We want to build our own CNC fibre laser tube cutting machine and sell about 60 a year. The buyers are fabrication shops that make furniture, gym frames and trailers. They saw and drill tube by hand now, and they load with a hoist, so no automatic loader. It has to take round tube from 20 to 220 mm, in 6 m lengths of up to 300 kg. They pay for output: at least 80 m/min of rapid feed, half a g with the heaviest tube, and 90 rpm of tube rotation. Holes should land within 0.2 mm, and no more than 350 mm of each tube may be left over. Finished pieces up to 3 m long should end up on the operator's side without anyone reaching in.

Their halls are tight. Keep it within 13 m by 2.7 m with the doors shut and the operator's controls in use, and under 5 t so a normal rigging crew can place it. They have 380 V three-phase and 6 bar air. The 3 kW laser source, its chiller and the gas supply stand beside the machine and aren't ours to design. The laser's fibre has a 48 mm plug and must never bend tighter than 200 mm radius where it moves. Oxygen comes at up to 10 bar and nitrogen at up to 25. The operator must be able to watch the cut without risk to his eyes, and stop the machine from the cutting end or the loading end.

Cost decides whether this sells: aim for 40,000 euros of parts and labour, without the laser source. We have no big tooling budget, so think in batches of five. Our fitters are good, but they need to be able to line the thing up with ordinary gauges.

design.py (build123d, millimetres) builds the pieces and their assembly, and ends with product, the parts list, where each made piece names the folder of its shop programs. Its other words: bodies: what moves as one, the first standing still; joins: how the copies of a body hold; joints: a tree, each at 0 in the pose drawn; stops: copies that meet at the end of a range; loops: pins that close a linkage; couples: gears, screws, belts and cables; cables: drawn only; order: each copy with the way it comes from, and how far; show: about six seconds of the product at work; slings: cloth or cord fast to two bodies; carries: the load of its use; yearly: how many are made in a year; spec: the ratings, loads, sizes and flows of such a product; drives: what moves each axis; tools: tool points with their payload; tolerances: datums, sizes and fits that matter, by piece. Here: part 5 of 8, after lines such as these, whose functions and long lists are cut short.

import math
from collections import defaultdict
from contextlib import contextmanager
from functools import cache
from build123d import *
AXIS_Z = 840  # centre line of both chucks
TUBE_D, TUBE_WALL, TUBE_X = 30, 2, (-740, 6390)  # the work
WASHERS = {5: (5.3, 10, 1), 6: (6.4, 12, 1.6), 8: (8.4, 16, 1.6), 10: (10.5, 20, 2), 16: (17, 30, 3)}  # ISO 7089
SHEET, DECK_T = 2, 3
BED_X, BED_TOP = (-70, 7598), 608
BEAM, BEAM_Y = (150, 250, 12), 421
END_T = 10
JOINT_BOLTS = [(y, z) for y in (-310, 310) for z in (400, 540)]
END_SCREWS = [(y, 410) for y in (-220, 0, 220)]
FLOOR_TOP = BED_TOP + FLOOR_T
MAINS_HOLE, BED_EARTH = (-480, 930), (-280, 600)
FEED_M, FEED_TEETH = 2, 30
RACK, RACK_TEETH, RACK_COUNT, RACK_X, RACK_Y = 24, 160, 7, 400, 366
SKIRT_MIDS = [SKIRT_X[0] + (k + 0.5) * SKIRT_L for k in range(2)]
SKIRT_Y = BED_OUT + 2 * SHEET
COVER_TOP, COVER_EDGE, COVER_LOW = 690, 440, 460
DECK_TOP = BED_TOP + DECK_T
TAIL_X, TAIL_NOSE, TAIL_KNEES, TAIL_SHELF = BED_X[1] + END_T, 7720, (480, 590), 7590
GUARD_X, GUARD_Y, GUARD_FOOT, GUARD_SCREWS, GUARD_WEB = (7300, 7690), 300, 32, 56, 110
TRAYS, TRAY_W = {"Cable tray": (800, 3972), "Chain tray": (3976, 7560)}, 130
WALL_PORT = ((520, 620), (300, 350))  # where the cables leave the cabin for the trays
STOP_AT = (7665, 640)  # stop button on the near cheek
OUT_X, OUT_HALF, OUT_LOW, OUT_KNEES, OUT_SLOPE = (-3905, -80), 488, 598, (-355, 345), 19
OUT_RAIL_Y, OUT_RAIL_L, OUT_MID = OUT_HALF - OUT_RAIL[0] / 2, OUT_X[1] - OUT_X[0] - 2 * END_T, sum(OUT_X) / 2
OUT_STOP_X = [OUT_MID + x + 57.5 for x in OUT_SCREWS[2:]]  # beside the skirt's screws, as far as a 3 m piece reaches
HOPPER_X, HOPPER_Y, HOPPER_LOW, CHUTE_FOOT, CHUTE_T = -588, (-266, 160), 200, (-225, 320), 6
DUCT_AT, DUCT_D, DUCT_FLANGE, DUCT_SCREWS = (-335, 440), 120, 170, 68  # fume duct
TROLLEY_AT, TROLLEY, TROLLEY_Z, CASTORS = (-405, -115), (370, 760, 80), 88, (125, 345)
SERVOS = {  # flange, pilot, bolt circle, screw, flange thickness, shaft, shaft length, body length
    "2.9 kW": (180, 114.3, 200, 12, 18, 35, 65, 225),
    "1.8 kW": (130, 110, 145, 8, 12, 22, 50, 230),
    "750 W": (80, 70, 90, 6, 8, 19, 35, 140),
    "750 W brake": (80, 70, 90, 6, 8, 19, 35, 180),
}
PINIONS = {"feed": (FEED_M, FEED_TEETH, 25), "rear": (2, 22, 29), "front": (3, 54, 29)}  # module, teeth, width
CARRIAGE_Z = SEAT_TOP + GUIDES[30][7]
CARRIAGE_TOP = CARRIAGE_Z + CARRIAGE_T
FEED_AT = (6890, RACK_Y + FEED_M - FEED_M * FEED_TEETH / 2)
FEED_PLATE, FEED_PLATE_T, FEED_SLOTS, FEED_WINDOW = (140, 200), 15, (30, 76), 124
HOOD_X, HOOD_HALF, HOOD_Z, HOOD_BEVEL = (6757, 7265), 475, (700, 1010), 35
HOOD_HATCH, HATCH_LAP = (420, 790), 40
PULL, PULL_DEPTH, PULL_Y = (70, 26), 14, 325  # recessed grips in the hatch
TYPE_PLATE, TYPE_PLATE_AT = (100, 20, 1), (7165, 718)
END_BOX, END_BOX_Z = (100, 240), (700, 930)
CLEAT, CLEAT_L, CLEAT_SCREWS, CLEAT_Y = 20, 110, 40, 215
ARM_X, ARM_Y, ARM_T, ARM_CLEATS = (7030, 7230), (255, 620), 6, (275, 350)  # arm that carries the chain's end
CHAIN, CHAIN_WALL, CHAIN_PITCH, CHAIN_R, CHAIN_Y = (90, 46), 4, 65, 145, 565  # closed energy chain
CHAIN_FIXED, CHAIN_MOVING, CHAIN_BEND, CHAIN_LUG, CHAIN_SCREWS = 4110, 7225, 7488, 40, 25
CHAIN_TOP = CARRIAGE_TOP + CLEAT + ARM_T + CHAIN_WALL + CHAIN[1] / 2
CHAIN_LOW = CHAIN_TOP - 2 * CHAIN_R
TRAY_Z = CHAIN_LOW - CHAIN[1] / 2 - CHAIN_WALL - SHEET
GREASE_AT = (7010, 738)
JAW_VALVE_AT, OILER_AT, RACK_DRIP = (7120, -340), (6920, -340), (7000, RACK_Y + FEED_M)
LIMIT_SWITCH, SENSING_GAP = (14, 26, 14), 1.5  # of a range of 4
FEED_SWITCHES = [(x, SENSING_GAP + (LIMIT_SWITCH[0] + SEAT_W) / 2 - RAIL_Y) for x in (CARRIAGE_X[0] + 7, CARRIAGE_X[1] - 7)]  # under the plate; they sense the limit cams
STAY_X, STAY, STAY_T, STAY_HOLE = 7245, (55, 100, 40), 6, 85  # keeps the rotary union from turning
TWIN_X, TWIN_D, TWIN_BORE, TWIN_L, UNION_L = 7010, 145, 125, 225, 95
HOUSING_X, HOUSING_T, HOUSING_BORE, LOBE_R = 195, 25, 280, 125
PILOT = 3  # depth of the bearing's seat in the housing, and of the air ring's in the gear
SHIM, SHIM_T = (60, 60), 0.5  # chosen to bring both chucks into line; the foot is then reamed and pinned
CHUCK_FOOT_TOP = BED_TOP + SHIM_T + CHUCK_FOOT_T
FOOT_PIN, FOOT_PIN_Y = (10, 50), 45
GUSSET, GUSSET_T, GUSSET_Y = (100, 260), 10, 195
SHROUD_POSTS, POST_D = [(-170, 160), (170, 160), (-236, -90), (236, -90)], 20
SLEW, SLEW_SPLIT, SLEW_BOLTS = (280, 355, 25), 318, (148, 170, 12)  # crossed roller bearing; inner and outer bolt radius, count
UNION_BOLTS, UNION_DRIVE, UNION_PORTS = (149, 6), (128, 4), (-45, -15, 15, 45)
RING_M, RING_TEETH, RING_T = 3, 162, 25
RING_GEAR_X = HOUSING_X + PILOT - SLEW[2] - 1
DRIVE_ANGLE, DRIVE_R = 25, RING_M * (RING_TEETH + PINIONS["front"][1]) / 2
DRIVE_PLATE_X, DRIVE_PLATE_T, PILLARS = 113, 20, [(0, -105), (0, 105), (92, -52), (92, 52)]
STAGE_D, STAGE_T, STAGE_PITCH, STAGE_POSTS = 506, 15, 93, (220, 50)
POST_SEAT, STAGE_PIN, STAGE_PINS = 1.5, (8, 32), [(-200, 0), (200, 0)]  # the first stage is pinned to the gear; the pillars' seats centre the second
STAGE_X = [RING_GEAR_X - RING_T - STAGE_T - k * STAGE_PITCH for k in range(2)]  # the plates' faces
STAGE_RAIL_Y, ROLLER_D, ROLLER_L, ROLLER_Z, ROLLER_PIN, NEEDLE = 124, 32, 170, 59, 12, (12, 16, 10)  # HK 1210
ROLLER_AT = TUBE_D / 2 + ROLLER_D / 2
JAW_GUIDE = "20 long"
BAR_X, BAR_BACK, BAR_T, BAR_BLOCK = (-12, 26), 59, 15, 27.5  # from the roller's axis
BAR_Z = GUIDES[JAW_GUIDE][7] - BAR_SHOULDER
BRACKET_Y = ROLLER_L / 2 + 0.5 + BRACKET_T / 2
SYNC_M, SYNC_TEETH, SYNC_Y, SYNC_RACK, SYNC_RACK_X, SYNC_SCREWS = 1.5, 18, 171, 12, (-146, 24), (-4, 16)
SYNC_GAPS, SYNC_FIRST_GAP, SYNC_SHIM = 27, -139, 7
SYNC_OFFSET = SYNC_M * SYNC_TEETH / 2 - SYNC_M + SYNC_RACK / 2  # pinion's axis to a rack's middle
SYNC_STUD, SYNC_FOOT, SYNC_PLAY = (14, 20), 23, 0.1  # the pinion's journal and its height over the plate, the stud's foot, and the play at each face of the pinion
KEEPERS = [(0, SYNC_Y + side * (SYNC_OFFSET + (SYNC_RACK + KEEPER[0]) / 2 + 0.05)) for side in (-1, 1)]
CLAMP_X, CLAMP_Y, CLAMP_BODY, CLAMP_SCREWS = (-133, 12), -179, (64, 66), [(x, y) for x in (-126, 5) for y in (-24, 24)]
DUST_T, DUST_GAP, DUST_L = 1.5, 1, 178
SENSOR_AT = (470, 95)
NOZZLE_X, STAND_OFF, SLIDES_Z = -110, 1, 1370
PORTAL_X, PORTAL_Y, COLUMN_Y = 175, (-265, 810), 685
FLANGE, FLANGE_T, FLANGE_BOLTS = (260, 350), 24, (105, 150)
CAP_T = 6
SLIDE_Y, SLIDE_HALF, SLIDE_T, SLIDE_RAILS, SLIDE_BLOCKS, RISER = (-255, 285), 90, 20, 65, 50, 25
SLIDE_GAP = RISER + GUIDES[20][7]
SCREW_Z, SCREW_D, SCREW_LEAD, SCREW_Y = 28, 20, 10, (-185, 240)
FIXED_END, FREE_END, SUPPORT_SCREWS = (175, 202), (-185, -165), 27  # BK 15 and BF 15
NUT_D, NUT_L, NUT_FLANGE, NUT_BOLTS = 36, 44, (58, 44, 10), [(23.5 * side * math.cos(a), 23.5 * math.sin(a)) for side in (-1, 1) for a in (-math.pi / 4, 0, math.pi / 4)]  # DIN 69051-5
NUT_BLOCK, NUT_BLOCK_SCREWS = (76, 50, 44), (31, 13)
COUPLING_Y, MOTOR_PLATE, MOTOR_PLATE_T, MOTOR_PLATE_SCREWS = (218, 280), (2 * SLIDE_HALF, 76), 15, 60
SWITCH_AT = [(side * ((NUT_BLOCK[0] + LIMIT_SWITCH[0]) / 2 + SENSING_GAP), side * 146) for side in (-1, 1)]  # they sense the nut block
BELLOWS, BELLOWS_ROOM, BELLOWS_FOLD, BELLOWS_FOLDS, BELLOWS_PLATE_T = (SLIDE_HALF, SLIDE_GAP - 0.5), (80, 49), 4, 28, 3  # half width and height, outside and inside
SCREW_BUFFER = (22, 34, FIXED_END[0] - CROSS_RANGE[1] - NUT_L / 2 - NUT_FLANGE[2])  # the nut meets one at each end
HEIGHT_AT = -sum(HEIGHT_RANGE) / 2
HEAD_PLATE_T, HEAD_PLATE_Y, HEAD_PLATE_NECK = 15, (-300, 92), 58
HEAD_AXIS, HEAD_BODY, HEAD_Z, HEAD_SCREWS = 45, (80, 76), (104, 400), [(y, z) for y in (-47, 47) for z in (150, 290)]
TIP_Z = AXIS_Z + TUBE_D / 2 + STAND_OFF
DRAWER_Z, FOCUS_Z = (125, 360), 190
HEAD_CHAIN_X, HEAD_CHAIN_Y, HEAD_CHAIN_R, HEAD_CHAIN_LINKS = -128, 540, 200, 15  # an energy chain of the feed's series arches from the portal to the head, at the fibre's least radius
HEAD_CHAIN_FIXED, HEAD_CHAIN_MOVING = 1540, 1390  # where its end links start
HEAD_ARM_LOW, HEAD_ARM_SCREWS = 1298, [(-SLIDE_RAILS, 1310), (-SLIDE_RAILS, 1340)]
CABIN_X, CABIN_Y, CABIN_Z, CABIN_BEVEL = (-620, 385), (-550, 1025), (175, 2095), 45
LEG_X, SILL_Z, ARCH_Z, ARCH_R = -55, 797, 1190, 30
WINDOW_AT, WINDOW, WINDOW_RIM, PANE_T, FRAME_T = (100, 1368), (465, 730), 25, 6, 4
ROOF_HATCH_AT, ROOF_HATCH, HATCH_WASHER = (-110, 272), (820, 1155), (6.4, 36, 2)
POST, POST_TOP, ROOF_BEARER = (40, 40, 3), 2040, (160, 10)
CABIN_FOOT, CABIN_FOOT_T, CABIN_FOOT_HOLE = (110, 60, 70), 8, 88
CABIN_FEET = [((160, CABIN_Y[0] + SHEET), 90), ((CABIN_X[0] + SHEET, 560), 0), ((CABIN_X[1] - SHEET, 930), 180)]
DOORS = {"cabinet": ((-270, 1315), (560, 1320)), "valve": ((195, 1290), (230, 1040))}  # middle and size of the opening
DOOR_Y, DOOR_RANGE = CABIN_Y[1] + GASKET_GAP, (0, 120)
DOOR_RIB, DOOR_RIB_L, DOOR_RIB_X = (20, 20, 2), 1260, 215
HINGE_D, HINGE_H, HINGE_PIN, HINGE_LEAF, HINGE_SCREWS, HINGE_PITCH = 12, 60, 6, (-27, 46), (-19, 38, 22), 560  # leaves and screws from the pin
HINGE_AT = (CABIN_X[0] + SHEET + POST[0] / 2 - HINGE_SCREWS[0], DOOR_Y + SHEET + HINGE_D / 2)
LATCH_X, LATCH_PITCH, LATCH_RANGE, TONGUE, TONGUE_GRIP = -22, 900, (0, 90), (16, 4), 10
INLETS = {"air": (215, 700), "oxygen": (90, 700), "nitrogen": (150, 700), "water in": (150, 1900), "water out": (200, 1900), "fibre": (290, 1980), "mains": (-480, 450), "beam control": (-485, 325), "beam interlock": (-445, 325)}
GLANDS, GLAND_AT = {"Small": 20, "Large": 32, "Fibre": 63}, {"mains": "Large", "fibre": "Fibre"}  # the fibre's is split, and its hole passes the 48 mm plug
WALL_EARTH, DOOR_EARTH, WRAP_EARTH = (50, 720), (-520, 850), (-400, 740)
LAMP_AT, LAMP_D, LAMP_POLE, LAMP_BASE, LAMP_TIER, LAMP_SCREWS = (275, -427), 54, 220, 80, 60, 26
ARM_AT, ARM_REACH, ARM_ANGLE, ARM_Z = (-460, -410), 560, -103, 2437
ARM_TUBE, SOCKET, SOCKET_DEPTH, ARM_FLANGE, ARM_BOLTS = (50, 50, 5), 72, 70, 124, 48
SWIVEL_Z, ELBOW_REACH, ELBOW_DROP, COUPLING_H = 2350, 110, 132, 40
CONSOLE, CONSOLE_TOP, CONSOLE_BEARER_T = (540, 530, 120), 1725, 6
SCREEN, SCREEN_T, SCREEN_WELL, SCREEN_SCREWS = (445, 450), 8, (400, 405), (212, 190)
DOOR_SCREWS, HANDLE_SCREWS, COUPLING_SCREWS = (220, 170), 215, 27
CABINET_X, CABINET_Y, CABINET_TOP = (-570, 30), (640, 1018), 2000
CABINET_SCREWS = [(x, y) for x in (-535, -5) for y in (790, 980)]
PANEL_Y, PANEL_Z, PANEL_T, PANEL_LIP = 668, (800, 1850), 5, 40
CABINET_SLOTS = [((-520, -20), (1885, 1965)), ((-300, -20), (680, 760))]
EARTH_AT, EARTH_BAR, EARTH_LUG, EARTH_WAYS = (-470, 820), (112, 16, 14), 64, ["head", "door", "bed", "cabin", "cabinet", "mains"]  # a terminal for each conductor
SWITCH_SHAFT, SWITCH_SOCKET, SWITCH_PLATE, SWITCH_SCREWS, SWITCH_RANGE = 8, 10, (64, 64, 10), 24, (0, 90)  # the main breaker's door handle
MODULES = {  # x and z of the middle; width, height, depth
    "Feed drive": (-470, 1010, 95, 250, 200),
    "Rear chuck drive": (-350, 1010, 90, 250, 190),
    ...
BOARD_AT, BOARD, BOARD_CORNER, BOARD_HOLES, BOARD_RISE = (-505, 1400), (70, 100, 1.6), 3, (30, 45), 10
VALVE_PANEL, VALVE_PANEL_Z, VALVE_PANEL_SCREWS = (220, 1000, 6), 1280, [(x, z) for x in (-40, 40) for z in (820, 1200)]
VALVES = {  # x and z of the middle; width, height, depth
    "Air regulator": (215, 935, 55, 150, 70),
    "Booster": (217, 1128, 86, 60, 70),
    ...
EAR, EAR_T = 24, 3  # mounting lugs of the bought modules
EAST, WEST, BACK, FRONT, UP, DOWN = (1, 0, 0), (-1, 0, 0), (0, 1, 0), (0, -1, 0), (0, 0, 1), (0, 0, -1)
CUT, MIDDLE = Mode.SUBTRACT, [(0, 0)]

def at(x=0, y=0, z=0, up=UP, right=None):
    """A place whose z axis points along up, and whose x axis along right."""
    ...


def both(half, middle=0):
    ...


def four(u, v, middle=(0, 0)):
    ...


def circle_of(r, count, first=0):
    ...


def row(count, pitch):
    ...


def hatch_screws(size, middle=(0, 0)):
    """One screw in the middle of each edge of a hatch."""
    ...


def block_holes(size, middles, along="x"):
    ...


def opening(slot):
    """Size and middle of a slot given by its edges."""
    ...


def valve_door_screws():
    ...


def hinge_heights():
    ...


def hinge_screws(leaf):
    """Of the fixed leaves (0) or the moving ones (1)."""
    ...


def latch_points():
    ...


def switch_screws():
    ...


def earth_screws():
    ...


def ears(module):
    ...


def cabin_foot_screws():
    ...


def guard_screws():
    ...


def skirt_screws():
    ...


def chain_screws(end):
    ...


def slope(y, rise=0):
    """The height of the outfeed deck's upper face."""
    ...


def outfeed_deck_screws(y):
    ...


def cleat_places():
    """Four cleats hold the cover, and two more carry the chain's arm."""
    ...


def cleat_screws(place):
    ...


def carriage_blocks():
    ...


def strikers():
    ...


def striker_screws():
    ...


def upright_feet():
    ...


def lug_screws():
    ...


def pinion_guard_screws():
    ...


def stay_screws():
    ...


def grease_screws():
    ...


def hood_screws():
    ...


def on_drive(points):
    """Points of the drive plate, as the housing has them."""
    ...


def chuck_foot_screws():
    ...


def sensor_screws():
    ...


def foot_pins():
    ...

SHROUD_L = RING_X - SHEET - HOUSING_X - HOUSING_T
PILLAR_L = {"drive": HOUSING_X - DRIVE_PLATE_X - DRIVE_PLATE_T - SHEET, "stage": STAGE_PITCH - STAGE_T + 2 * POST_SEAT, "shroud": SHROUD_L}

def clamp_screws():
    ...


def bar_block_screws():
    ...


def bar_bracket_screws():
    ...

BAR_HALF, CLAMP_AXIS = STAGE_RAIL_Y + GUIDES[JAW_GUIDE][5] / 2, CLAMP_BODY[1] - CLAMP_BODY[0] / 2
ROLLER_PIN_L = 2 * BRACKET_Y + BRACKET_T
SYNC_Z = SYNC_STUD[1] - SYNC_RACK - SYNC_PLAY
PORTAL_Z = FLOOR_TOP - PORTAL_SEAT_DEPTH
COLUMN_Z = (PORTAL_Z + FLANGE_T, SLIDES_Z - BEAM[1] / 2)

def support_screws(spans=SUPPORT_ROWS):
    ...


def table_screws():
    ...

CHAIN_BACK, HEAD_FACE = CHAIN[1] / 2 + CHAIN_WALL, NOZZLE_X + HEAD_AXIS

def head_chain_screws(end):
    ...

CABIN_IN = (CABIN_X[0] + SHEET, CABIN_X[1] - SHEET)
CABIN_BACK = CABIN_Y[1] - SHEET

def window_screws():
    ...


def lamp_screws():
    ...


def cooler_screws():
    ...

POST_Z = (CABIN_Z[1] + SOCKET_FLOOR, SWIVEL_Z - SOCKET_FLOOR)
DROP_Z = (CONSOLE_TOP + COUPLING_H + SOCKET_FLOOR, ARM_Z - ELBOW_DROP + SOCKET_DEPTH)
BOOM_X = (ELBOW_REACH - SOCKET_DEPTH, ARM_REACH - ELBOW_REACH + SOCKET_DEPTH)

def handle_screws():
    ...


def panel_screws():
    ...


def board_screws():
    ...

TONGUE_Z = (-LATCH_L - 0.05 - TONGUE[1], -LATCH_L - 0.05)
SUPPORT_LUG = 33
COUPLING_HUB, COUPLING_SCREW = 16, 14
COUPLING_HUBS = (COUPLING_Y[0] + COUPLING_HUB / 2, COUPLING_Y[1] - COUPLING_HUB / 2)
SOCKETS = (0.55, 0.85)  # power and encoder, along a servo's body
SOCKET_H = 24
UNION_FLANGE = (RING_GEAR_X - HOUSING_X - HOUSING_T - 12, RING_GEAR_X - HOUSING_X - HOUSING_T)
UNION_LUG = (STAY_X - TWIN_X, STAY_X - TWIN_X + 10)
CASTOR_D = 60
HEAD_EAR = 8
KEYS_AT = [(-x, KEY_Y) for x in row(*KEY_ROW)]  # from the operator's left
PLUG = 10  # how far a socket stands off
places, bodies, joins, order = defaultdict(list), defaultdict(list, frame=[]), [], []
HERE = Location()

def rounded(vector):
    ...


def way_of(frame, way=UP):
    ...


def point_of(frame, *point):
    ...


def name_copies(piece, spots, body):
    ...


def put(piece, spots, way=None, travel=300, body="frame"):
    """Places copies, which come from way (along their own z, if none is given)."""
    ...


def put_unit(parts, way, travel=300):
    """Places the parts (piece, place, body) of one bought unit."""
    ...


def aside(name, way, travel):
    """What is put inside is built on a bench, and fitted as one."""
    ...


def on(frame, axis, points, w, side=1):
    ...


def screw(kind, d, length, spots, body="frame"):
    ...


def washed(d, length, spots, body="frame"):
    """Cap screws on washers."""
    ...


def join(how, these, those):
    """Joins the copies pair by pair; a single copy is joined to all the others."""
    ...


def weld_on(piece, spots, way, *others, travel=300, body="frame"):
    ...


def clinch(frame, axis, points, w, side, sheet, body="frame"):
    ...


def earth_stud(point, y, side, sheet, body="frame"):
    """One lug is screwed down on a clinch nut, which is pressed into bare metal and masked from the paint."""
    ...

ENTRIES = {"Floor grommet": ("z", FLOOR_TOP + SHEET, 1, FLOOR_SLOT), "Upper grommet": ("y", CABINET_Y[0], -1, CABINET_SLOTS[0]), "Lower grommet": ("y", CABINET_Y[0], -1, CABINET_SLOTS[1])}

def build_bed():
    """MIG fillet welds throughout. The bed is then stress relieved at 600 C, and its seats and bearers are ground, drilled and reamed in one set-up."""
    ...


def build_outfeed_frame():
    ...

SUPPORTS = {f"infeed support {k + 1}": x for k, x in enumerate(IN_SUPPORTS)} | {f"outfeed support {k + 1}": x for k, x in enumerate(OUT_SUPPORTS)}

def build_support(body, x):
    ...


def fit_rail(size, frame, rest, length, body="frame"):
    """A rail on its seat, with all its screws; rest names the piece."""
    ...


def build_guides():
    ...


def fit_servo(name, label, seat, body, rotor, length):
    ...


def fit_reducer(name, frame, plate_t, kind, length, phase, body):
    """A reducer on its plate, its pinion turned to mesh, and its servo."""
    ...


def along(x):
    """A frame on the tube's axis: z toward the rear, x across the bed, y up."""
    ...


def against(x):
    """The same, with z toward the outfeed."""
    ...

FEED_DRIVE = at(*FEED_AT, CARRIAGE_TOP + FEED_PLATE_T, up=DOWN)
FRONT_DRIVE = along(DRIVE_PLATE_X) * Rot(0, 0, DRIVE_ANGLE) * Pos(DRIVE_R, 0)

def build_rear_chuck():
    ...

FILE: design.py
def build_carriage():
    body = "carriage"
    put("Carriage plate", at(z=CARRIAGE_Z), body=body)
    put("Striker", on(HERE, "z", strikers(), CARRIAGE_Z), DOWN, 20, body)
    screw("Sunk", 6, 35, on(HERE, "z", striker_screws(), CARRIAGE_TOP), body)
    put("Union stay", at(STAY_X, 0, CARRIAGE_TOP), travel=20, body=body)
    screw("Cap", 6, 16, on(HERE, "z", stay_screws(), CARRIAGE_TOP + STAY_T), body)
    cleats = cleat_places()
    put("Cleat", cleats, travel=30, body=body)
    screw("Cap", 6, 35, on(HERE, "z", [p for place in cleats[:4] for p in cleat_screws(place)], CARRIAGE_TOP + CLEAT), body)
    with aside("rear chuck", UP, 200):
        build_rear_chuck()
    screw("Cap", 10, 40, on(HERE, "z", upright_feet(), CARRIAGE_Z, -1), body)
    screw("Cap", 6, 16, on(HERE, "x", [(0, CARRIAGE_TOP + STAY_HOLE)], TWIN_X + UNION_LUG[1]), body)
    put("Pinion guard", at(*FEED_AT, CARRIAGE_Z), DOWN, 20, body)
    screw("Button", 5, 10, on(HERE, "z", pinion_guard_screws(), CARRIAGE_Z - SHEET, -1), body)
    put("Limit switch", [at(x, y, CARRIAGE_Z, up=DOWN, right=BACK) for x, y in FEED_SWITCHES], travel=30, body=body)
    screw("Cap", 4, 20, on(HERE, "z", FEED_SWITCHES, CARRIAGE_Z - LIMIT_SWITCH[2], -1), body)


def build_carriage_drive():
    body = "carriage"
    screw("Sunk", 8, 30, on(HERE, "z", block_holes(30, carriage_blocks()), CARRIAGE_TOP), body)
    put("Chain arm", at(z=CARRIAGE_TOP + CLEAT), travel=30, body=body)
    screw("Cap", 6, 40, on(HERE, "z", [p for place in cleat_places()[4:] for p in cleat_screws(place)], CARRIAGE_TOP + CLEAT + ARM_T), body)
    put("Jaw valve", at(*JAW_VALVE_AT, CARRIAGE_TOP), travel=30, body=body)
    put("Oil distributor", at(*OILER_AT, CARRIAGE_TOP), travel=30, body=body)
    screw("Cap", 5, 12, on(HERE, "z", lug_screws(), CARRIAGE_TOP + 4), body)
    gap = RACK_X + math.pi * FEED_M / 2  # a tooth of the pinion points into each gap of the rack as it passes
    with aside("feed drive", UP, 120):
        put("Feed motor plate", at(*FEED_AT, CARRIAGE_TOP), body=body)
        fit_reducer("feed", FEED_DRIVE, FEED_PLATE_T, "Cap", 30, math.degrees((gap - FEED_AT[0]) / (FEED_M * FEED_TEETH / 2)) - 90, body)
    screw("Cap", 10, 30, on(HERE, "z", four(*FEED_SLOTS, FEED_AT), CARRIAGE_TOP + FEED_PLATE_T), body)


def build_carriage_cover():
    body, middle = "carriage", (sum(HOOD_X) / 2, 0)
    with aside("carriage cover", UP, 340):
        hood = put("Carriage hood", HERE, body=body)
        weld_on("Hood front", at(HOOD_X[0]), WEST, hood, body=body)
        back = weld_on("Hood back", at(HOOD_X[1] - SHEET), EAST, hood, body=body)
        weld_on("End box", at(HOOD_X[1], 0, END_BOX_Z[0]), EAST, back, body=body)
        clinch(HERE, "z", hatch_screws(HOOD_HATCH, middle), HOOD_Z[1] - SHEET, -1, hood, body)
        put("Grease block", at(GREASE_AT[0], -HOOD_HALF, GREASE_AT[1], up=FRONT), travel=20, body=body)
        screw("Button", 5, 10, on(HERE, "y", grease_screws(), SHEET - HOOD_HALF), body)
        join("glue", put("Type plate", at(TYPE_PLATE_AT[0], -HOOD_HALF, TYPE_PLATE_AT[1], up=FRONT), travel=10, body=body), hood)
    for side, x in zip((-1, 1), HOOD_X):
        screw("Button", 6, 16, on(HERE, "x", hood_screws(), x, side), body)
    lid = put("Hood hatch", at(*middle, HOOD_Z[1]), travel=20, body=body)
    join("press", put("Hatch pull", on(HERE, "z", [(middle[0], y) for y in both(PULL_Y)], HOOD_Z[1] + SHEET), travel=20, body=body), lid)
    screw("Button", 6, 10, on(HERE, "z", hatch_screws(HOOD_HATCH, middle), HOOD_Z[1] + SHEET), body)


STAGES = [against(STAGE_X[0]), against(STAGE_X[1]) * Rot(0, 0, -90)]
FRONT_JAWS = [[stage * Rot(0, 0, turn) * Pos(ROLLER_AT, 0) for turn in (0, 180)] for stage in STAGES]


def build_roller_jaw(jaw, number, bar, rack_y):
    body, roller, bar_z = f"front jaw {number}", f"roller {number}", BAR_Z
    up = way_of(jaw)
    put(bar, jaw * Pos(0, 0, bar_z), body=body)
    put("Roller bracket", [jaw * Pos(0, y, bar_z + BAR_T) for y in both(BRACKET_Y)], travel=20, body=body)
    screw("Cap", 5, 22, on(jaw, "z", bar_bracket_screws(), bar_z, -1), body)
    put("Rack spacer", on(jaw, "z", [(x, rack_y) for x in SYNC_SCREWS], bar_z, -1), travel=10, body=body)
    put("Sync rack", jaw * at(0, rack_y, bar_z - SYNC_SHIM - SYNC_RACK / 2, up=DOWN), travel=20, body=body)
    screw("Cap", 5, 35, on(jaw, "z", [(x, rack_y) for x in SYNC_SCREWS], bar_z + BAR_T), body)
    axis = jaw * at(0, 0, ROLLER_Z, up=BACK)
    with aside(roller, up, 50):
        shell = put("Jaw roller", axis, body=roller)
        for side in (-1, 1):
            join("press", put("Needle bearing", on(axis, "z", MIDDLE, side * (ROLLER_L / 2 - NEEDLE[2] - 1), side), travel=15, body=roller), shell)
    put("Roller pin", axis, travel=ROLLER_PIN_L + 5, body=body)
    screw("Set", 5, 8, on(jaw, "z", [(0, y) for y in both(BRACKET_Y)], ROLLER_Z + ROLLER_PIN / 2 + 8 - 0.02), body)


def build_stage(k):
    """Two jaws on common rails, tied by two racks and a pinion; the cylinder moves the first."""
    stage, rotor, numbers = STAGES[k], "front chuck", (2 * k + 1, 2 * k + 2)
    plate = put("Stage plate", stage, body=rotor)
    join("press", put("Keeper pin", on(stage, "z", KEEPERS, -STAGE_T), travel=20, body=rotor), plate)
    for y in both(STAGE_RAIL_Y):
        fit_rail(JAW_GUIDE, stage * Pos(0, y), "Jaw rail", 20, rotor)
    for jaw, number in zip(FRONT_JAWS[k], numbers):
        put("Jaw block", [jaw * Pos(BAR_BLOCK, y) for y in both(STAGE_RAIL_Y)], way_of(jaw, EAST), 210, f"front jaw {number}")
    phase = math.degrees((ROLLER_AT + SYNC_FIRST_GAP) / (SYNC_M * SYNC_TEETH / 2)) - 90
    put("Sync stud", stage * Pos(0, SYNC_Y), travel=20, body=rotor)
    put("Sync pinion", stage * Pos(0, SYNC_Y, SYNC_Z) * Rot(0, 0, phase), travel=20, body=f"sync pinion {k + 1}")
    washed(8, 35, on(stage, "z", [(0, SYNC_Y)], SYNC_STUD[1]), rotor)
    bars = (("Driven jaw bar", SYNC_Y - SYNC_OFFSET), ("Following jaw bar", -SYNC_Y - SYNC_OFFSET))
    for jaw, number, (bar, rack_y) in list(zip(FRONT_JAWS[k], numbers, bars)):
        with aside(f"front jaw {number}", WEST, 80):
            build_roller_jaw(jaw, number, bar, rack_y)
        screw("Cap", 5, 18, on(jaw, "z", bar_block_screws(), BAR_Z + BAR_T), f"front jaw {number}")
    driven, body = FRONT_JAWS[k][0], f"front jaw {numbers[0]}"
    put_unit([("Jaw cylinder", stage * Pos(0, CLAMP_Y), rotor), ("Jaw piston", driven * Pos(BAR_X[0], CLAMP_Y, CLAMP_AXIS), body)], WEST, 80)
    screw("Cap", 5, 80, on(stage, "z", clamp_screws(), CLAMP_BODY[1]), rotor)
    screw("Cap", 6, 50, on(driven, "x", [(CLAMP_Y, CLAMP_AXIS)], BAR_X[1]), body)
    put("Stage pillar", on(stage, "z", four(*STAGE_POSTS), -POST_SEAT), travel=18, body=rotor)


def build_front_chuck():
    rotor, housing, back = "front chuck", along(HOUSING_X), HOUSING_X + HOUSING_T
    foot = put("Chuck foot", at(z=BED_TOP + SHIM_T))
    plate = weld_on("Chuck housing", housing, UP, foot)
    weld_on("Gusset", [at(back, y, CHUCK_FOOT_TOP) for y in both(GUSSET_Y)], EAST, foot, plate)
    bearing, gear = along(HOUSING_X + PILOT - SLEW[2]), against(RING_GEAR_X)
    put_unit([("Slew outer ring", bearing, "frame"), ("Slew inner ring", bearing, rotor)], WEST, 30)
    screw("Cap", 8, 45, on(housing, "z", circle_of(*SLEW_BOLTS[1:], 15), HOUSING_T))
    with aside("ring gear", WEST, 30):
        wheel = put("Ring gear", gear, body=rotor)
        join("press", put("Stage pin", on(gear, "z", STAGE_PINS, RING_T + STAGE_T - 1 - STAGE_PIN[1]), travel=25, body=rotor), wheel)
    screw("Sunk", 8, 45, on(gear, "z", circle_of(SLEW_BOLTS[0], SLEW_BOLTS[2], 15), RING_T), rotor)
    put_unit([("Air ring stator", gear, "frame"), ("Air ring rotor", gear, rotor)], EAST, 200)
    screw("Cap", 6, 25, on(gear, "z", circle_of(*UNION_BOLTS), UNION_FLANGE[0], -1))
    screw("Sunk", 5, 35, on(gear, "z", circle_of(*UNION_DRIVE, 60), RING_T), rotor)
    put("Drive pillar", on(housing, "z", on_drive(PILLARS), 0, -1), travel=15)
    with aside("gear guard", WEST, 80):
        cover = put("Guard face", along(DRIVE_PLATE_X + DRIVE_PLATE_T))
        weld_on("Guard band", along(DRIVE_PLATE_X + DRIVE_PLATE_T + SHEET), EAST, cover)
    count = PINIONS["front"][1]
    with aside("front drive", WEST, 80):
        put("Drive plate", FRONT_DRIVE)
        fit_reducer("front", FRONT_DRIVE, DRIVE_PLATE_T, "Cap", 35, 180 + 180 / count + DRIVE_ANGLE * RING_TEETH / count, "frame")
    screw("Cap", 8, 40, on(FRONT_DRIVE, "z", PILLARS, 0, -1))
    for k, stage in enumerate(STAGES):
        with aside(f"jaw stage {k + 1}", WEST, 450):
            build_stage(k)
        screw("Cap", 8, 30, on(stage, "z", four(*STAGE_POSTS[::-1]), 0), rotor)
    front = STAGES[1] * Pos(0, 0, PILLAR_L["stage"] - POST_SEAT)
    with aside("dust cover", WEST, 450):
        face = put("Dust face", front, body=rotor)
        weld_on("Dust band", front * Pos(0, 0, -DUST_L), EAST, face, body=rotor)  # TIG
    screw("Button", 8, 16, on(front, "z", four(*STAGE_POSTS), DUST_T), rotor)


def close_front_chuck():
    back = along(HOUSING_X + HOUSING_T)
    screw("Cap", 12, 50, on(HERE, "z", chuck_foot_screws(), CHUCK_FOOT_TOP))
    join("press", put("Foot pin", on(HERE, "z", foot_pins(), CHUCK_FOOT_TOP - FOOT_PIN[1]), travel=FOOT_PIN[1] + 2), ["Chuck bearer-1", "Chuck bearer-2"])
    put("Shroud pillar", on(back, "z", SHROUD_POSTS, 0), travel=15)
    with aside("chuck shroud", EAST, 120):
        face = put("Shroud face", back * Pos(0, 0, SHROUD_L))
        weld_on("Chuck shroud", back, WEST, face)
    screw("Button", 8, 16, on(back, "z", SHROUD_POSTS, SHROUD_L + SHEET))
    put("Tube sensor", at(*SENSOR_AT, CHUCK_FOOT_TOP), travel=30)
    screw("Cap", 5, 12, on(HERE, "z", sensor_screws(), CHUCK_FOOT_TOP + 4))


CROSS = at(PORTAL_X - BEAM[0] / 2 - SLIDE_T, 0, SLIDES_Z, up=WEST, right=UP)
HEIGHT = at(CROSS.position.X - SLIDE_GAP - SLIDE_T, 0, SLIDES_Z, up=WEST, right=FRONT)
HEAD_AT = at(NOZZLE_X, 0, TIP_Z)


def slide_motor(frame):
    return frame * at(0, SLIDE_Y[1] + MOTOR_PLATE_T, SCREW_Z, up=FRONT, right=EAST)


def build_slide(name, frame, travelled, base, servo):
    """Rails, ball screw and servo on a slide's base; the table's body is name."""
    title, spinning, out = name.capitalize(), f"{name} screw", way_of(frame)
    for x in both(SLIDE_RAILS):
        put("Rail riser", frame * at(x, 0, 0, right=BACK), travel=30, body=base)
        fit_rail(20, frame * at(x, 0, RISER, right=BACK), "Slide rail", 45, base)
    put("Limit switch", [frame * Pos(x, y) for x, y in SWITCH_AT], travel=60, body=base)
    screw("Cap", 4, 20, on(frame, "z", SWITCH_AT, LIMIT_SWITCH[2]), base)
    put("Slide block", [frame * at(x, y, RISER, right=BACK) for x, y in four(SLIDE_RAILS, SLIDE_BLOCKS, (0, travelled))], way_of(frame, BACK), 500, name)
    axis = frame * at(0, 0, SCREW_Z, up=BACK, right=WEST)
    nut = axis * Pos(0, 0, travelled)
    with aside(f"{name} screw", out, 80):
        buffers = (FIXED_END[0] - SCREW_BUFFER[2], FREE_END[1])
        shaft, *_, loose_end = put_unit([("Ball screw", axis, spinning), ("Ball nut", nut, name), ("Fixed support", frame, base), *[("Screw buffer", axis * Pos(0, 0, z), base) for z in buffers]], out)
        put("Nut block", nut, way_of(frame, FRONT), 230, name)
        screw("Cap", 6, 22, on(nut, "z", NUT_BOLTS, NUT_L / 2 + NUT_FLANGE[2]), name)
        join("glue", put("Free support", frame, way_of(frame, FRONT), 30, base), [loose_end])  # the buffer is bonded to the block's face
        hubs = frame * at(0, 0, SCREW_Z, up=BACK, right=EAST)
        coupling = put("Coupling", hubs, travel=30, body=spinning)
    screw("Cap", 5, 45, on(frame, "z", support_screws(), SUPPORT_LUG), base)
    plate = axis * Pos(0, 0, SLIDE_Y[1])
    end = put("Slide motor plate", plate, travel=30, body=base)
    screw("Cap", 8, 30, on(plate, "z", [(x, -SCREW_Z - SLIDE_T / 2) for x in both(MOTOR_PLATE_SCREWS)], MOTOR_PLATE_T), base)
    _, rotor = fit_servo(servo, title, slide_motor(frame), base, spinning, 20)
    screw("Cap", 4, 14, on(hubs, "y", [(-COUPLING_SCREW, z) for z in COUPLING_HUBS], -5, -1), spinning)
    join("clamp", coupling, [shaft, rotor])
    ends = put("Bellows plate", frame * Pos(0, SLIDE_Y[0]), way_of(frame, FRONT), 10, base) + end
    screw("Button", 6, 12, on(frame, "y", [(x, -SLIDE_T / 2) for x in both(MOTOR_PLATE_SCREWS)], SLIDE_Y[0] - BELLOWS_PLATE_T, -1), base)
    join("glue", put(f"{title} bellows", frame, out, 70, base), ends)  # by its self-adhesive hook-and-loop ends


def build_portal():
    with aside("portal", UP, 100):
        flange = put("Column flange", at(PORTAL_X, COLUMN_Y, PORTAL_Z))
        column = weld_on("Column", at(PORTAL_X, COLUMN_Y, COLUMN_Z[0]), UP, flange)
        beam = weld_on("Portal beam", at(PORTAL_X, PORTAL_Y[0] + CAP_T, SLIDES_Z, right=BACK), UP, column)
        weld_on("Beam cap", at(PORTAL_X, PORTAL_Y[0], SLIDES_Z), FRONT, beam)
        weld_on("Beam cap", at(PORTAL_X, PORTAL_Y[1] - CAP_T, SLIDES_Z), BACK, beam)
        weld_on("Cross base", CROSS, WEST, beam)
        weld_on("Portal arm", at(0, HEAD_CHAIN_Y + CHAIN_BACK), UP, beam)
    washed(16, 45, on(HERE, "z", four(*FLANGE_BOLTS, (PORTAL_X, COLUMN_Y)), COLUMN_Z[0]))
    build_slide("cross", CROSS, 0, "frame", "750 W")
    put("Height base", HEIGHT, travel=60, body="cross")
    screw("Cap", 5, 20, on(HEIGHT, "z", [p[::-1] for p in table_screws()], -6), "cross")
    screw("Cap", 6, 22, on(HEIGHT, "z", four(*NUT_BLOCK_SCREWS[::-1]), -7), "cross")
    build_slide("height", HEIGHT, HEIGHT_AT, "cross", "750 W brake")
    table = HEIGHT * Pos(0, HEIGHT_AT, SLIDE_GAP)
    put("Head plate", table, travel=60, body="height")
    screw("Cap", 5, 16, on(table, "z", table_screws(), HEAD_PLATE_T - 6), "height")
    screw("Cap", 6, 16, on(table, "z", four(*NUT_BLOCK_SCREWS), HEAD_PLATE_T - 7), "height")
    parts = [(piece, HEAD_AT, "height") for piece in ("Head body", "Sensing cone", "Ceramic ring")] + [("Window drawer", HEAD_AT * Pos(0, 0, z), "height") for z in DRAWER_Z]
    put_unit([*parts, ("Fibre plug", HEAD_AT * Pos(0, 0, HEAD_Z[1]), "height"), ("Focus lens", HEAD_AT * Pos(0, 0, FOCUS_Z), "focus")], WEST, 60)
    screw("Cap", 6, 20, on(HEAD_AT, "x", HEAD_SCREWS, HEAD_AXIS - HEAD_EAR, -1), "height")
    put("Nozzle", HEAD_AT, DOWN, 10, "height")
    put("Head arm", HERE, FRONT, 80, "height")
    screw("Cap", 6, 16, on(HERE, "x", HEAD_ARM_SCREWS, HEAD_FACE - ARM_T, -1), "height")
    for y, z, side, body in ((HEAD_CHAIN_Y, HEAD_CHAIN_FIXED, -1, "frame"), (0, HEAD_CHAIN_MOVING, 1, "height")):
        put("Chain bracket", at(HEAD_CHAIN_X, y, z, up=(0, side, 0), right=UP), UP, 100, body)
        screw("Button", 6, 10, on(HERE, "y", head_chain_screws(z), y - side * CHAIN[1] / 2, side), body)


VALVE_FACE = COLUMN_Y + BEAM[1] / 2 + VALVE_PANEL[2]


def fit_modules(modules, face):
    for name, module in modules.items():
        put(name, at(module[0], face, module[1]), BACK, 30)
    screw("Cap", 5, 8, on(HERE, "y", [p for module in modules.values() for p in ears(module)], face + EAR_T))


def build_electrics():
    with aside("cabinet", UP, 50):
        bottom = put("Gland plate", at(z=FLOOR_TOP))
        wrap = weld_on("Cabinet wrap", HERE, UP, bottom)
        weld_on("Cabinet lid", at(z=CABINET_TOP - SHEET), UP, wrap)
        fit_through_wall("Large gland", "Large gland nut", at(*MAINS_HOLE, FLOOR_TOP + SHEET))
        for piece, way, sheet in zip(ENTRIES, (UP, FRONT, FRONT), (bottom, wrap, wrap)):
            join("press", put(piece, HERE, way, 10), sheet)
        earth_stud(WRAP_EARTH, CABINET_Y[0] + SHEET, 1, wrap)
        with aside("mounting panel", BACK, 400):
            put("Mounting panel", HERE)
            fit_modules(MODULES, PANEL_Y)
            put("Earth bar", on(HERE, "y", [EARTH_AT], PANEL_Y), travel=20)
            screw("Cap", 5, 8, on(HERE, "y", earth_screws(), PANEL_Y + 4))
            put("Board spacer", on(HERE, "y", board_screws(), PANEL_Y), travel=10)
            put("Interface board", at(BOARD_AT[0], PANEL_Y + BOARD_RISE, BOARD_AT[1], up=BACK, right=WEST), travel=20)
            screw("Cap", 3, 16, on(HERE, "y", board_screws(), PANEL_Y + BOARD_RISE + BOARD[2]))
        for side, x in zip((-1, 1), CABINET_X):
            screw("Button", 5, 8, on(HERE, "x", panel_screws(), x, side))
    screw("Cap", 8, 16, on(HERE, "z", CABINET_SCREWS, FLOOR_TOP + SHEET))
    washed(6, 12, on(HERE, "z", [BED_EARTH], FLOOR_TOP))
    put("Valve panel", at(0, VALVE_FACE - VALVE_PANEL[2]), BACK, 30)
    screw("Button", 6, 16, on(HERE, "y", [(PORTAL_X + x, z) for x, z in VALVE_PANEL_SCREWS], VALVE_FACE))
    fit_modules(VALVES, VALVE_FACE)


def fit_through_wall(piece, nut, place, body="frame", wall=SHEET):
    put(piece, place, travel=45, body=body)
    put(nut, place * at(0, 0, -wall, up=DOWN), travel=45, body=body)


def build_covers():
    for side in (-1, 1):
        for mid in SKIRT_MIDS:
            here = at(mid, right=(-side, 0, 0))
            put("Rail cover", here, (0, side, 0), 80)
            put("Bed skirt", here, (0, side, 0), 30)
    put("Cable tray", HERE, BACK, 30)
    clinch(HERE, "z", chain_screws(CHAIN_FIXED), TRAY_Z, -1, put("Chain tray", HERE, BACK, 30))
    screw("Button", 6, 16, on(HERE, "y", skirt_screws(), -SKIRT_Y, -1))
    screw("Button", 6, 16, [at(x, SKIRT_Y + SHEET * (x > TRAYS["Cable tray"][0]), z, up=BACK) for x, z in skirt_screws()])
    put("Rail end guard", [at(sum(GUARD_X) / 2, right=way) for way in (EAST, WEST)], travel=100)
    screw("Button", 6, 10, on(HERE, "z", guard_screws(), DECK_TOP + SHEET))
    with aside("tail cap", EAST, 200):
        tail = put("Tail panel", HERE)
        cheeks = weld_on("Near tail cheek", at(0, -SKIRT_Y), FRONT, tail) + weld_on("Far tail cheek", at(0, SKIRT_Y - SHEET), BACK, tail)
        weld_on("Tail top", at(z=COVER_TOP - SHEET), UP, tail, cheeks)
        fit_through_wall("Stop button", "Panel nut", at(STOP_AT[0], -SKIRT_Y, STOP_AT[1], up=FRONT))
    screw("Button", 6, 12, on(HERE, "x", END_SCREWS, TAIL_X + SHEET))
    for x, z, body in ((CHAIN_FIXED, CHAIN_LOW, "frame"), (CHAIN_MOVING, CHAIN_TOP, "carriage")):
        put("Chain bracket", at(x, CHAIN_Y, z), travel=100, body=body)
        screw("Button", 6, 10, on(HERE, "z", chain_screws(x), z - CHAIN[1] / 2), body)

def build_cabin():
    (left, right), near, low, half = CABIN_IN, CABIN_Y[0] + SHEET, CABIN_Z[0], POST[0] / 2

    def post(x, y, z):
        return at(x, y, z, up=WEST, right=UP)

    hood = put("Cabin hood", HERE)
    bearer = weld_on("Roof bearer", at(z=CABIN_Z[1] - SHEET), DOWN, hood, travel=50)
    weld_on("Leg post", post(LEG_X + half, near + half, low), BACK, hood, travel=50)
    posts = weld_on("Short post", post(left + half, near + half, SILL_Z), BACK, hood, travel=50) + weld_on("Long post", post(right - half, near + half, low), BACK, hood, travel=50)
    walls = weld_on("Outfeed wall", at(CABIN_X[0]), WEST, hood, posts[:1]) + weld_on("Infeed wall", at(right), EAST, hood, posts[1:])
    join("weld", bearer, walls)
    join("press", put("Port grommet", on(HERE, "x", [opening(WALL_PORT)[1]], CABIN_X[1]), travel=10), walls[1:])
    posts = [weld_on(piece, post(x, CABIN_BACK - half, low), BACK, [wall], travel=60)[0] for piece, x, wall in zip(("Hinge post", "Long post"), (left + half, right - half), walls)]
    weld_on("Cabin foot", [at(x, y, FLOOR_TOP) * Rot(0, 0, turn) for (x, y), turn in CABIN_FEET], DOWN, hood + walls, travel=470)
    far = weld_on("Far wall", at(0, CABIN_BACK), BACK, hood, walls, posts)
    clinch(HERE, "z", hatch_screws(ROOF_HATCH, ROOF_HATCH_AT), CABIN_Z[1] - SHEET, -1, hood)
    clinch(HERE, "y", valve_door_screws() + four(DUCT_SCREWS, DUCT_SCREWS, DUCT_AT), CABIN_BACK, -1, far)
    earth_stud(WALL_EARTH, CABIN_BACK, -1, far)
    join("press", put("Cable bush", at(*LAMP_AT, CABIN_Z[1] - SHEET - ROOF_BEARER[1], up=DOWN), travel=20), bearer)
    put("Window frame", at(WINDOW_AT[0], CABIN_Y[0] - FRAME_T, WINDOW_AT[1]), FRONT, 20)
    put("Window pane", at(WINDOW_AT[0], near, WINDOW_AT[1]), BACK, 60)
    screw("Button", 4, 12, on(HERE, "y", window_screws(), near + PANE_T))


MAIN_SWITCH, *LATCHES = on(HERE, "y", [MODULES["Main breaker"][:2], *latch_points()], DOOR_Y + SHEET)


def hang_cabinet_door():
    body, face, (x, z) = "cabinet door", DOOR_Y + SHEET, DOORS["cabinet"][0]
    order.append({"put": name_copies("Cabinet seal", [HERE], "frame"), "in_place": "poured"})
    join("glue", ["Cabinet seal-1"], ["Far wall-1"])
    with aside("cabinet door", BACK, 0):
        sheet = put("Cabinet door", at(0, DOOR_Y), body=body)
        weld_on("Door rib", [at(rib, DOOR_Y - DOOR_RIB[0] / 2, z - DOOR_RIB_L / 2, up=WEST, right=UP) for rib in both(DOOR_RIB_X, x)], FRONT, sheet, travel=30, body=body)
        clinch(HERE, "y", hinge_screws(1) + switch_screws(), DOOR_Y, -1, sheet, body)
        earth_stud(DOOR_EARTH, DOOR_Y, -1, sheet, body)
        join("glue", put("Door gasket", at(0, DOOR_Y), FRONT, 40, body), sheet)
        put("Cooler", at(0, face), BACK, 30, body)
        screw("Button", 6, 12, on(HERE, "y", cooler_screws(), DOOR_Y, -1), body)
        for k, place in enumerate(LATCHES, 1):
            put_unit([("Latch body", place, body), ("Latch spindle", place, f"latch {k}")], BACK, 30)
            put("Panel nut", place * at(0, 0, -SHEET, up=DOWN), travel=30, body=body)
            put("Latch tongue", place, FRONT, 30, f"latch {k}")
            washed(5, 8, [place * at(0, 0, TONGUE_Z[0], up=DOWN)], f"latch {k}")
        for height in hinge_heights():
            put_unit([("Fixed leaf", at(*HINGE_AT, height), "frame"), ("Moving leaf", at(*HINGE_AT, height), body)], BACK, 30)
        screw("Button", 6, 12, on(HERE, "y", hinge_screws(1), HINGE_AT[1]), body)
    order[-1] = {"put": ["@cabinet door"], "path": [[-TONGUE_GRIP - 2, 0, 0], [0, 100, 0]]}  # the tongues go in behind the wall
    screw("Button", 6, 12, on(HERE, "y", hinge_screws(0), HINGE_AT[1] - HINGE_D / 2))
    put_unit([("Switch plate", MAIN_SWITCH, body), ("Switch handle", MAIN_SWITCH, "main switch")], BACK, 30)
    screw("Button", 6, 16, on(HERE, "y", switch_screws(), face + SWITCH_PLATE[2]), body)


def close_cabin():
    back, roof = CABIN_Y[1], CABIN_Z[1]
    for place, path in zip(on(HERE, "z", cabin_foot_screws(), FLOOR_TOP + CABIN_FOOT_T), ([[0, 0, 100], [400, 0, 0]], [[0, 0, 300], [0, -260, 0], [-300, 0, 0]], [[0, 0, 200], [0, 200, 0]])):
        for piece, rise in (("Washer M10", 0), ("Cap screw M10x25", WASHERS[10][2])):
            order.append({"put": name_copies(piece, [place * Pos(0, 0, rise)], "frame"), "path": path})
    for name, (x, z) in INLETS.items():
        size = GLAND_AT.get(name, "Small")
        fit_through_wall(f"{size} gland", f"{size} gland nut", at(x, back, z, up=BACK))
    with aside("fume duct", BACK, 900):
        duct = put("Fume duct", at(DUCT_AT[0], HOPPER_Y[1] - 5, DUCT_AT[1], up=BACK))
        weld_on("Duct flange", at(DUCT_AT[0], back, DUCT_AT[1], up=BACK), BACK, duct, travel=60)
    screw("Button", 6, 10, on(HERE, "y", four(DUCT_SCREWS, DUCT_SCREWS, DUCT_AT), back + DECK_T))
    hang_cabinet_door()
    put("Valve door", at(0, back), BACK, 30)
    screw("Button", 6, 8, on(HERE, "y", valve_door_screws(), back + SHEET))
    put("Roof hatch", at(*ROOF_HATCH_AT, roof), travel=20)
    put("Hatch washer", on(HERE, "z", hatch_screws(ROOF_HATCH, ROOF_HATCH_AT), roof + SHEET), travel=10)
    screw("Button", 6, 12, on(HERE, "z", hatch_screws(ROOF_HATCH, ROOF_HATCH_AT), roof + SHEET + HATCH_WASHER[2]))
    tiers = [(f"{colour} lamp", at(*LAMP_AT, roof + LAMP_POLE + LAMP_BASE + k * LAMP_TIER), "frame") for k, colour in enumerate(("Red", "Amber", "Green"))]
    put_unit([("Lamp stand", at(*LAMP_AT, roof), "frame"), *tiers], UP, 30)
    screw("Cap", 4, 16, on(HERE, "z", lamp_screws(), roof + 5))


BOOM = at(*ARM_AT) * Rot(0, 0, ARM_ANGLE)
DROP = BOOM * Pos(ARM_REACH, 0)
DROP_AT = point_of(DROP)[:2]
CASE = at(DROP_AT[0] + CONSOLE[2] / 2, DROP_AT[1], CONSOLE_TOP - CONSOLE[1] / 2, up=WEST, right=FRONT)


def build_console():
    def pin(frame, x, z, body):
        for side in (-1, 1):
            screw("Button", 5, 16, on(frame, "y", [(x, z)], side * SOCKET / 2, side), body)

    def standing(frame, z):
        return frame * at(0, 0, z, up=WEST, right=UP)

    root, grip, arm, console = at(*ARM_AT), SOCKET_DEPTH / 2, "console arm", "console"
    put("Arm base", root * Pos(0, 0, CABIN_Z[1]), travel=30)
    screw("Cap", 8, 22, on(root, "z", four(ARM_BOLTS, ARM_BOLTS), CABIN_Z[1] + 10))
    put("Arm post", standing(root, POST_Z[0]), UP, 80)
    pin(root, 0, POST_Z[0] + grip, "frame")
    put_unit([("Swivel socket", root * Pos(0, 0, SWIVEL_Z), "frame"), ("Swivel head", BOOM * Pos(0, 0, ARM_Z), arm)], UP, 80)
    pin(root, 0, POST_Z[1] - grip, "frame")
    put("Arm boom", BOOM * Pos(BOOM_X[0], 0, ARM_Z), way_of(BOOM, EAST), 80, arm)
    pin(BOOM, BOOM_X[0] + grip, ARM_Z, arm)
    put("Arm elbow", DROP * Pos(0, 0, ARM_Z), way_of(BOOM, EAST), 80, arm)
    pin(BOOM, BOOM_X[1] - grip, ARM_Z, arm)
    put("Arm drop", standing(DROP, DROP_Z[0]), DOWN, 80, arm)
    pin(DROP, 0, DROP_Z[1] - grip, arm)
    joint_z = CONSOLE_TOP + COUPLING_H
    put_unit([("Coupling socket", DROP * at(0, 0, joint_z, up=DOWN), arm), ("Coupling flange", at(*DROP_AT, joint_z), console)], DOWN, 80)
    pin(DROP, 0, DROP_Z[0] + grip, arm)
    w, h, deep = CONSOLE
    with aside("console", DOWN, 30):
        case = put("Console case", CASE, body=console)
        weld_on("Console bearer", CASE * Pos(0, h / 2 - SHEET), WEST, case, travel=deep, body=console)
        tabs = [CASE * at(x, y, deep, right=(-math.copysign(1, x), 0, 0)) for x, y in four(w / 2 - SHEET, DOOR_SCREWS[1])]
        weld_on("Door tab", tabs, None, case, travel=20, body=console)
        put("Screen", CASE, EAST, 60, console)
        screw("Button", 4, 8, on(CASE, "z", four(*SCREEN_SCREWS), SHEET), console)
        for side in (-1, 1):
            put("Handle", CASE * at(side * w / 2, 0, handle_screws()[0][1], up=(side, 0, 0), right=UP), travel=20, body=console)
            screw("Button", 6, 12, on(CASE, "x", handle_screws(), side * (w / 2 - SHEET), -side), console)
        fit_through_wall("Stop button", "Panel nut", CASE * at(*KEYS_AT[-1], -SCREEN_T, up=DOWN), console, SCREEN_T)
    screw("Cap", 6, 20, on(CASE, "y", four(COUPLING_SCREWS, COUPLING_SCREWS, (0, deep / 2)), h / 2 - SHEET - CONSOLE_BEARER_T, -1), console)
    put("Console door", CASE * Pos(0, 0, deep), travel=20, body=console)
    screw("Button", 6, 8, on(CASE, "z", four(*DOOR_SCREWS), deep + SHEET), console)


def build_trolley():
    here = at(*TROLLEY_AT)
    put("Scrap tray", here * Pos(0, 0, TROLLEY_Z), body="trolley")
    for x, y in four(*CASTORS):
        put_unit([("Castor fork", here * Pos(x, y), "trolley"), ("Castor wheel", here * at(x, y - 15, CASTOR_D / 2, up=EAST), "trolley")], DOWN, 30)
    put("Nut M10", on(here, "z", four(*CASTORS), TROLLEY_Z + SHEET), travel=20, body="trolley")


with aside("bed", UP, 100):
    build_bed()
with aside("outfeed frame", WEST, 100):
    build_outfeed_frame()
screw("Cap", 12, 35, on(HERE, "x", JOINT_BOLTS, OUT_X[1] - END_T, -1))
put("Nut M12", on(HERE, "x", JOINT_BOLTS, BED_X[0]), travel=20)
for support in SUPPORTS.items():
    build_support(*support)
put("Inner outfeed deck", HERE)
put("Outer outfeed deck", HERE)
for edge in both(OUT_RAIL_Y):
    screw("Button", 6, 10, on(HERE, "z", outfeed_deck_screws(edge), slope(edge)))
join("glue", put("Outfeed pad", [at(x, -OUT_HALF, OUT_LOW + 3) for x in OUT_STOP_X], BACK, 20), [f"Outfeed stop-{k + 1}" for k in range(len(OUT_STOP_X))])
build_guides()
with aside("carriage", UP, 100):
    build_carriage()
build_carriage_drive()
put("Chuck shim", on(HERE, "z", chuck_foot_screws(), BED_TOP), travel=10)
with aside("front chuck", UP, 100):
    build_front_chuck()
close_front_chuck()
build_portal()
build_electrics()
build_covers()
build_carriage_cover()
with aside("cabin", UP, 1900):
    build_cabin()
close_cabin()
build_console()
with aside("trolley", FRONT, 800):
    build_trolley()
put("Work tube", at(z=AXIS_Z), WEST, TUBE_X[1] - TUBE_X[0], "rear chuck")


# ---------------------------------------------------------------- cables and hoses

cables = []
POWER, SIGNAL, LEAD, AIR, WATER, GAS, FIBRE, EARTH = "#d9731a rubber", "#3f8a3a rubber", "black rubber", "#2f6fc0 plastic", "#dfe8ee plastic", "#b8322a plastic", "#e3c21c plastic", "#9bc21c plastic"


def route(d, *legs, bend=3.1):
    """A cable's way along corners, rounded to bend x d. A leg is a list of points on the frame, or (body, points)."""
    marks = [(leg[0] if isinstance(leg, tuple) else "frame", Vector(p)) for leg in legs for p in (leg[1] if isinstance(leg, tuple) else leg)]
    ways = [(b - a).normalized() for (_, a), (_, b) in zip(marks, marks[1:])]
    through = []
    for k, (body, point) in enumerate(marks):
        before, after = ways[max(k - 1, 0)], ways[min(k, len(ways) - 1)]
        cut = bend * d * math.tan(math.radians(before.get_angle(after)) / 2)
        through += [[body, rounded(point + way * reach), rounded(way)] for way, reach in ((before, -cut), (after, cut))[:1 + (cut > 0.01)]]
    return through


def wire(d, finish, *legs, bend=3.1):
    cables.append({"d": d, "finish": finish, "through": route(d, *legs, bend=bend)})


TOP, BOTTOM = 1, -1
CABINET_LANE, VALVE_LANE = 905, 965  # in front of the units
UPPER_SLOT, LOWER_SLOT = (sum(zs) / 2 for _, zs in CABINET_SLOTS)
UNDER_Z, BED_LANE = sum(WALL_PORT[1]) / 2, 215


def terminal(name, side, shift=0, rise=0):
    """A point on a unit's upper or lower row of terminals, or rise away from it."""
    (x, z, _, h, deep), face = (MODULES[name], PANEL_Y) if name in MODULES else (VALVES[name], VALVE_FACE)
    return (x + shift, face + deep - 15, z + side * (h / 2 + PLUG + rise))


def tail(name, side, shift=0, lane=0):
    """From a terminal out to the lane in front of the units."""
    x, y, z = terminal(name, side, shift, 38)
    return [terminal(name, side, shift), (x, y, z), (x, (CABINET_LANE if name in MODULES else VALVE_LANE) + lane, z)]


def board_tail(x, z, lane):
    return [(BOARD_AT[0] - x, y, BOARD_AT[1] + z) for y in (PANEL_Y + BOARD_RISE + BOARD[2], CABINET_LANE + lane)]


def earth_tail(name, y):
    """From a conductor's own terminal on the earth bar."""
    x = EARTH_AT[0] + row(len(EARTH_WAYS), 18)[EARTH_WAYS.index(name)]
    return [(x, PANEL_Y + EARTH_BAR[2] + 4, EARTH_AT[1]), (x, y, EARTH_AT[1])]


def link(d, finish, start, end):
    wire(d, finish, start, end[::-1])


def upward(start, x, y=590):
    """On from a lane, through the cabinet's upper slot at x."""
    return [*start, (x, start[-1][1], UPPER_SLOT), (x, y, UPPER_SLOT)]


def downward(start, x, y):
    """On from a lane, through the slot in the floor and under the outriggers."""
    return [*start, (x, start[-1][1], 690), (x, y, 690), (x, y, UNDER_Z)]


def drop(name, shift, x):
    """From a valve unit past the floor's edge."""
    start = tail(name, BOTTOM, shift)
    return [*start, (x, VALVE_LANE, start[-1][2]), (x, 860, 760), (x, 860, UNDER_Z)]


def sockets(name, seat):
    """For a servo's power and encoder socket: a point 45 out from the plug, and the plug."""
    flange, length = SERVOS[name][0], SERVOS[name][7]
    return [[point_of(seat, flange / 2 + SOCKET_H + out, 0, -f * length) for out in (45, 0)] for f in SOCKETS]
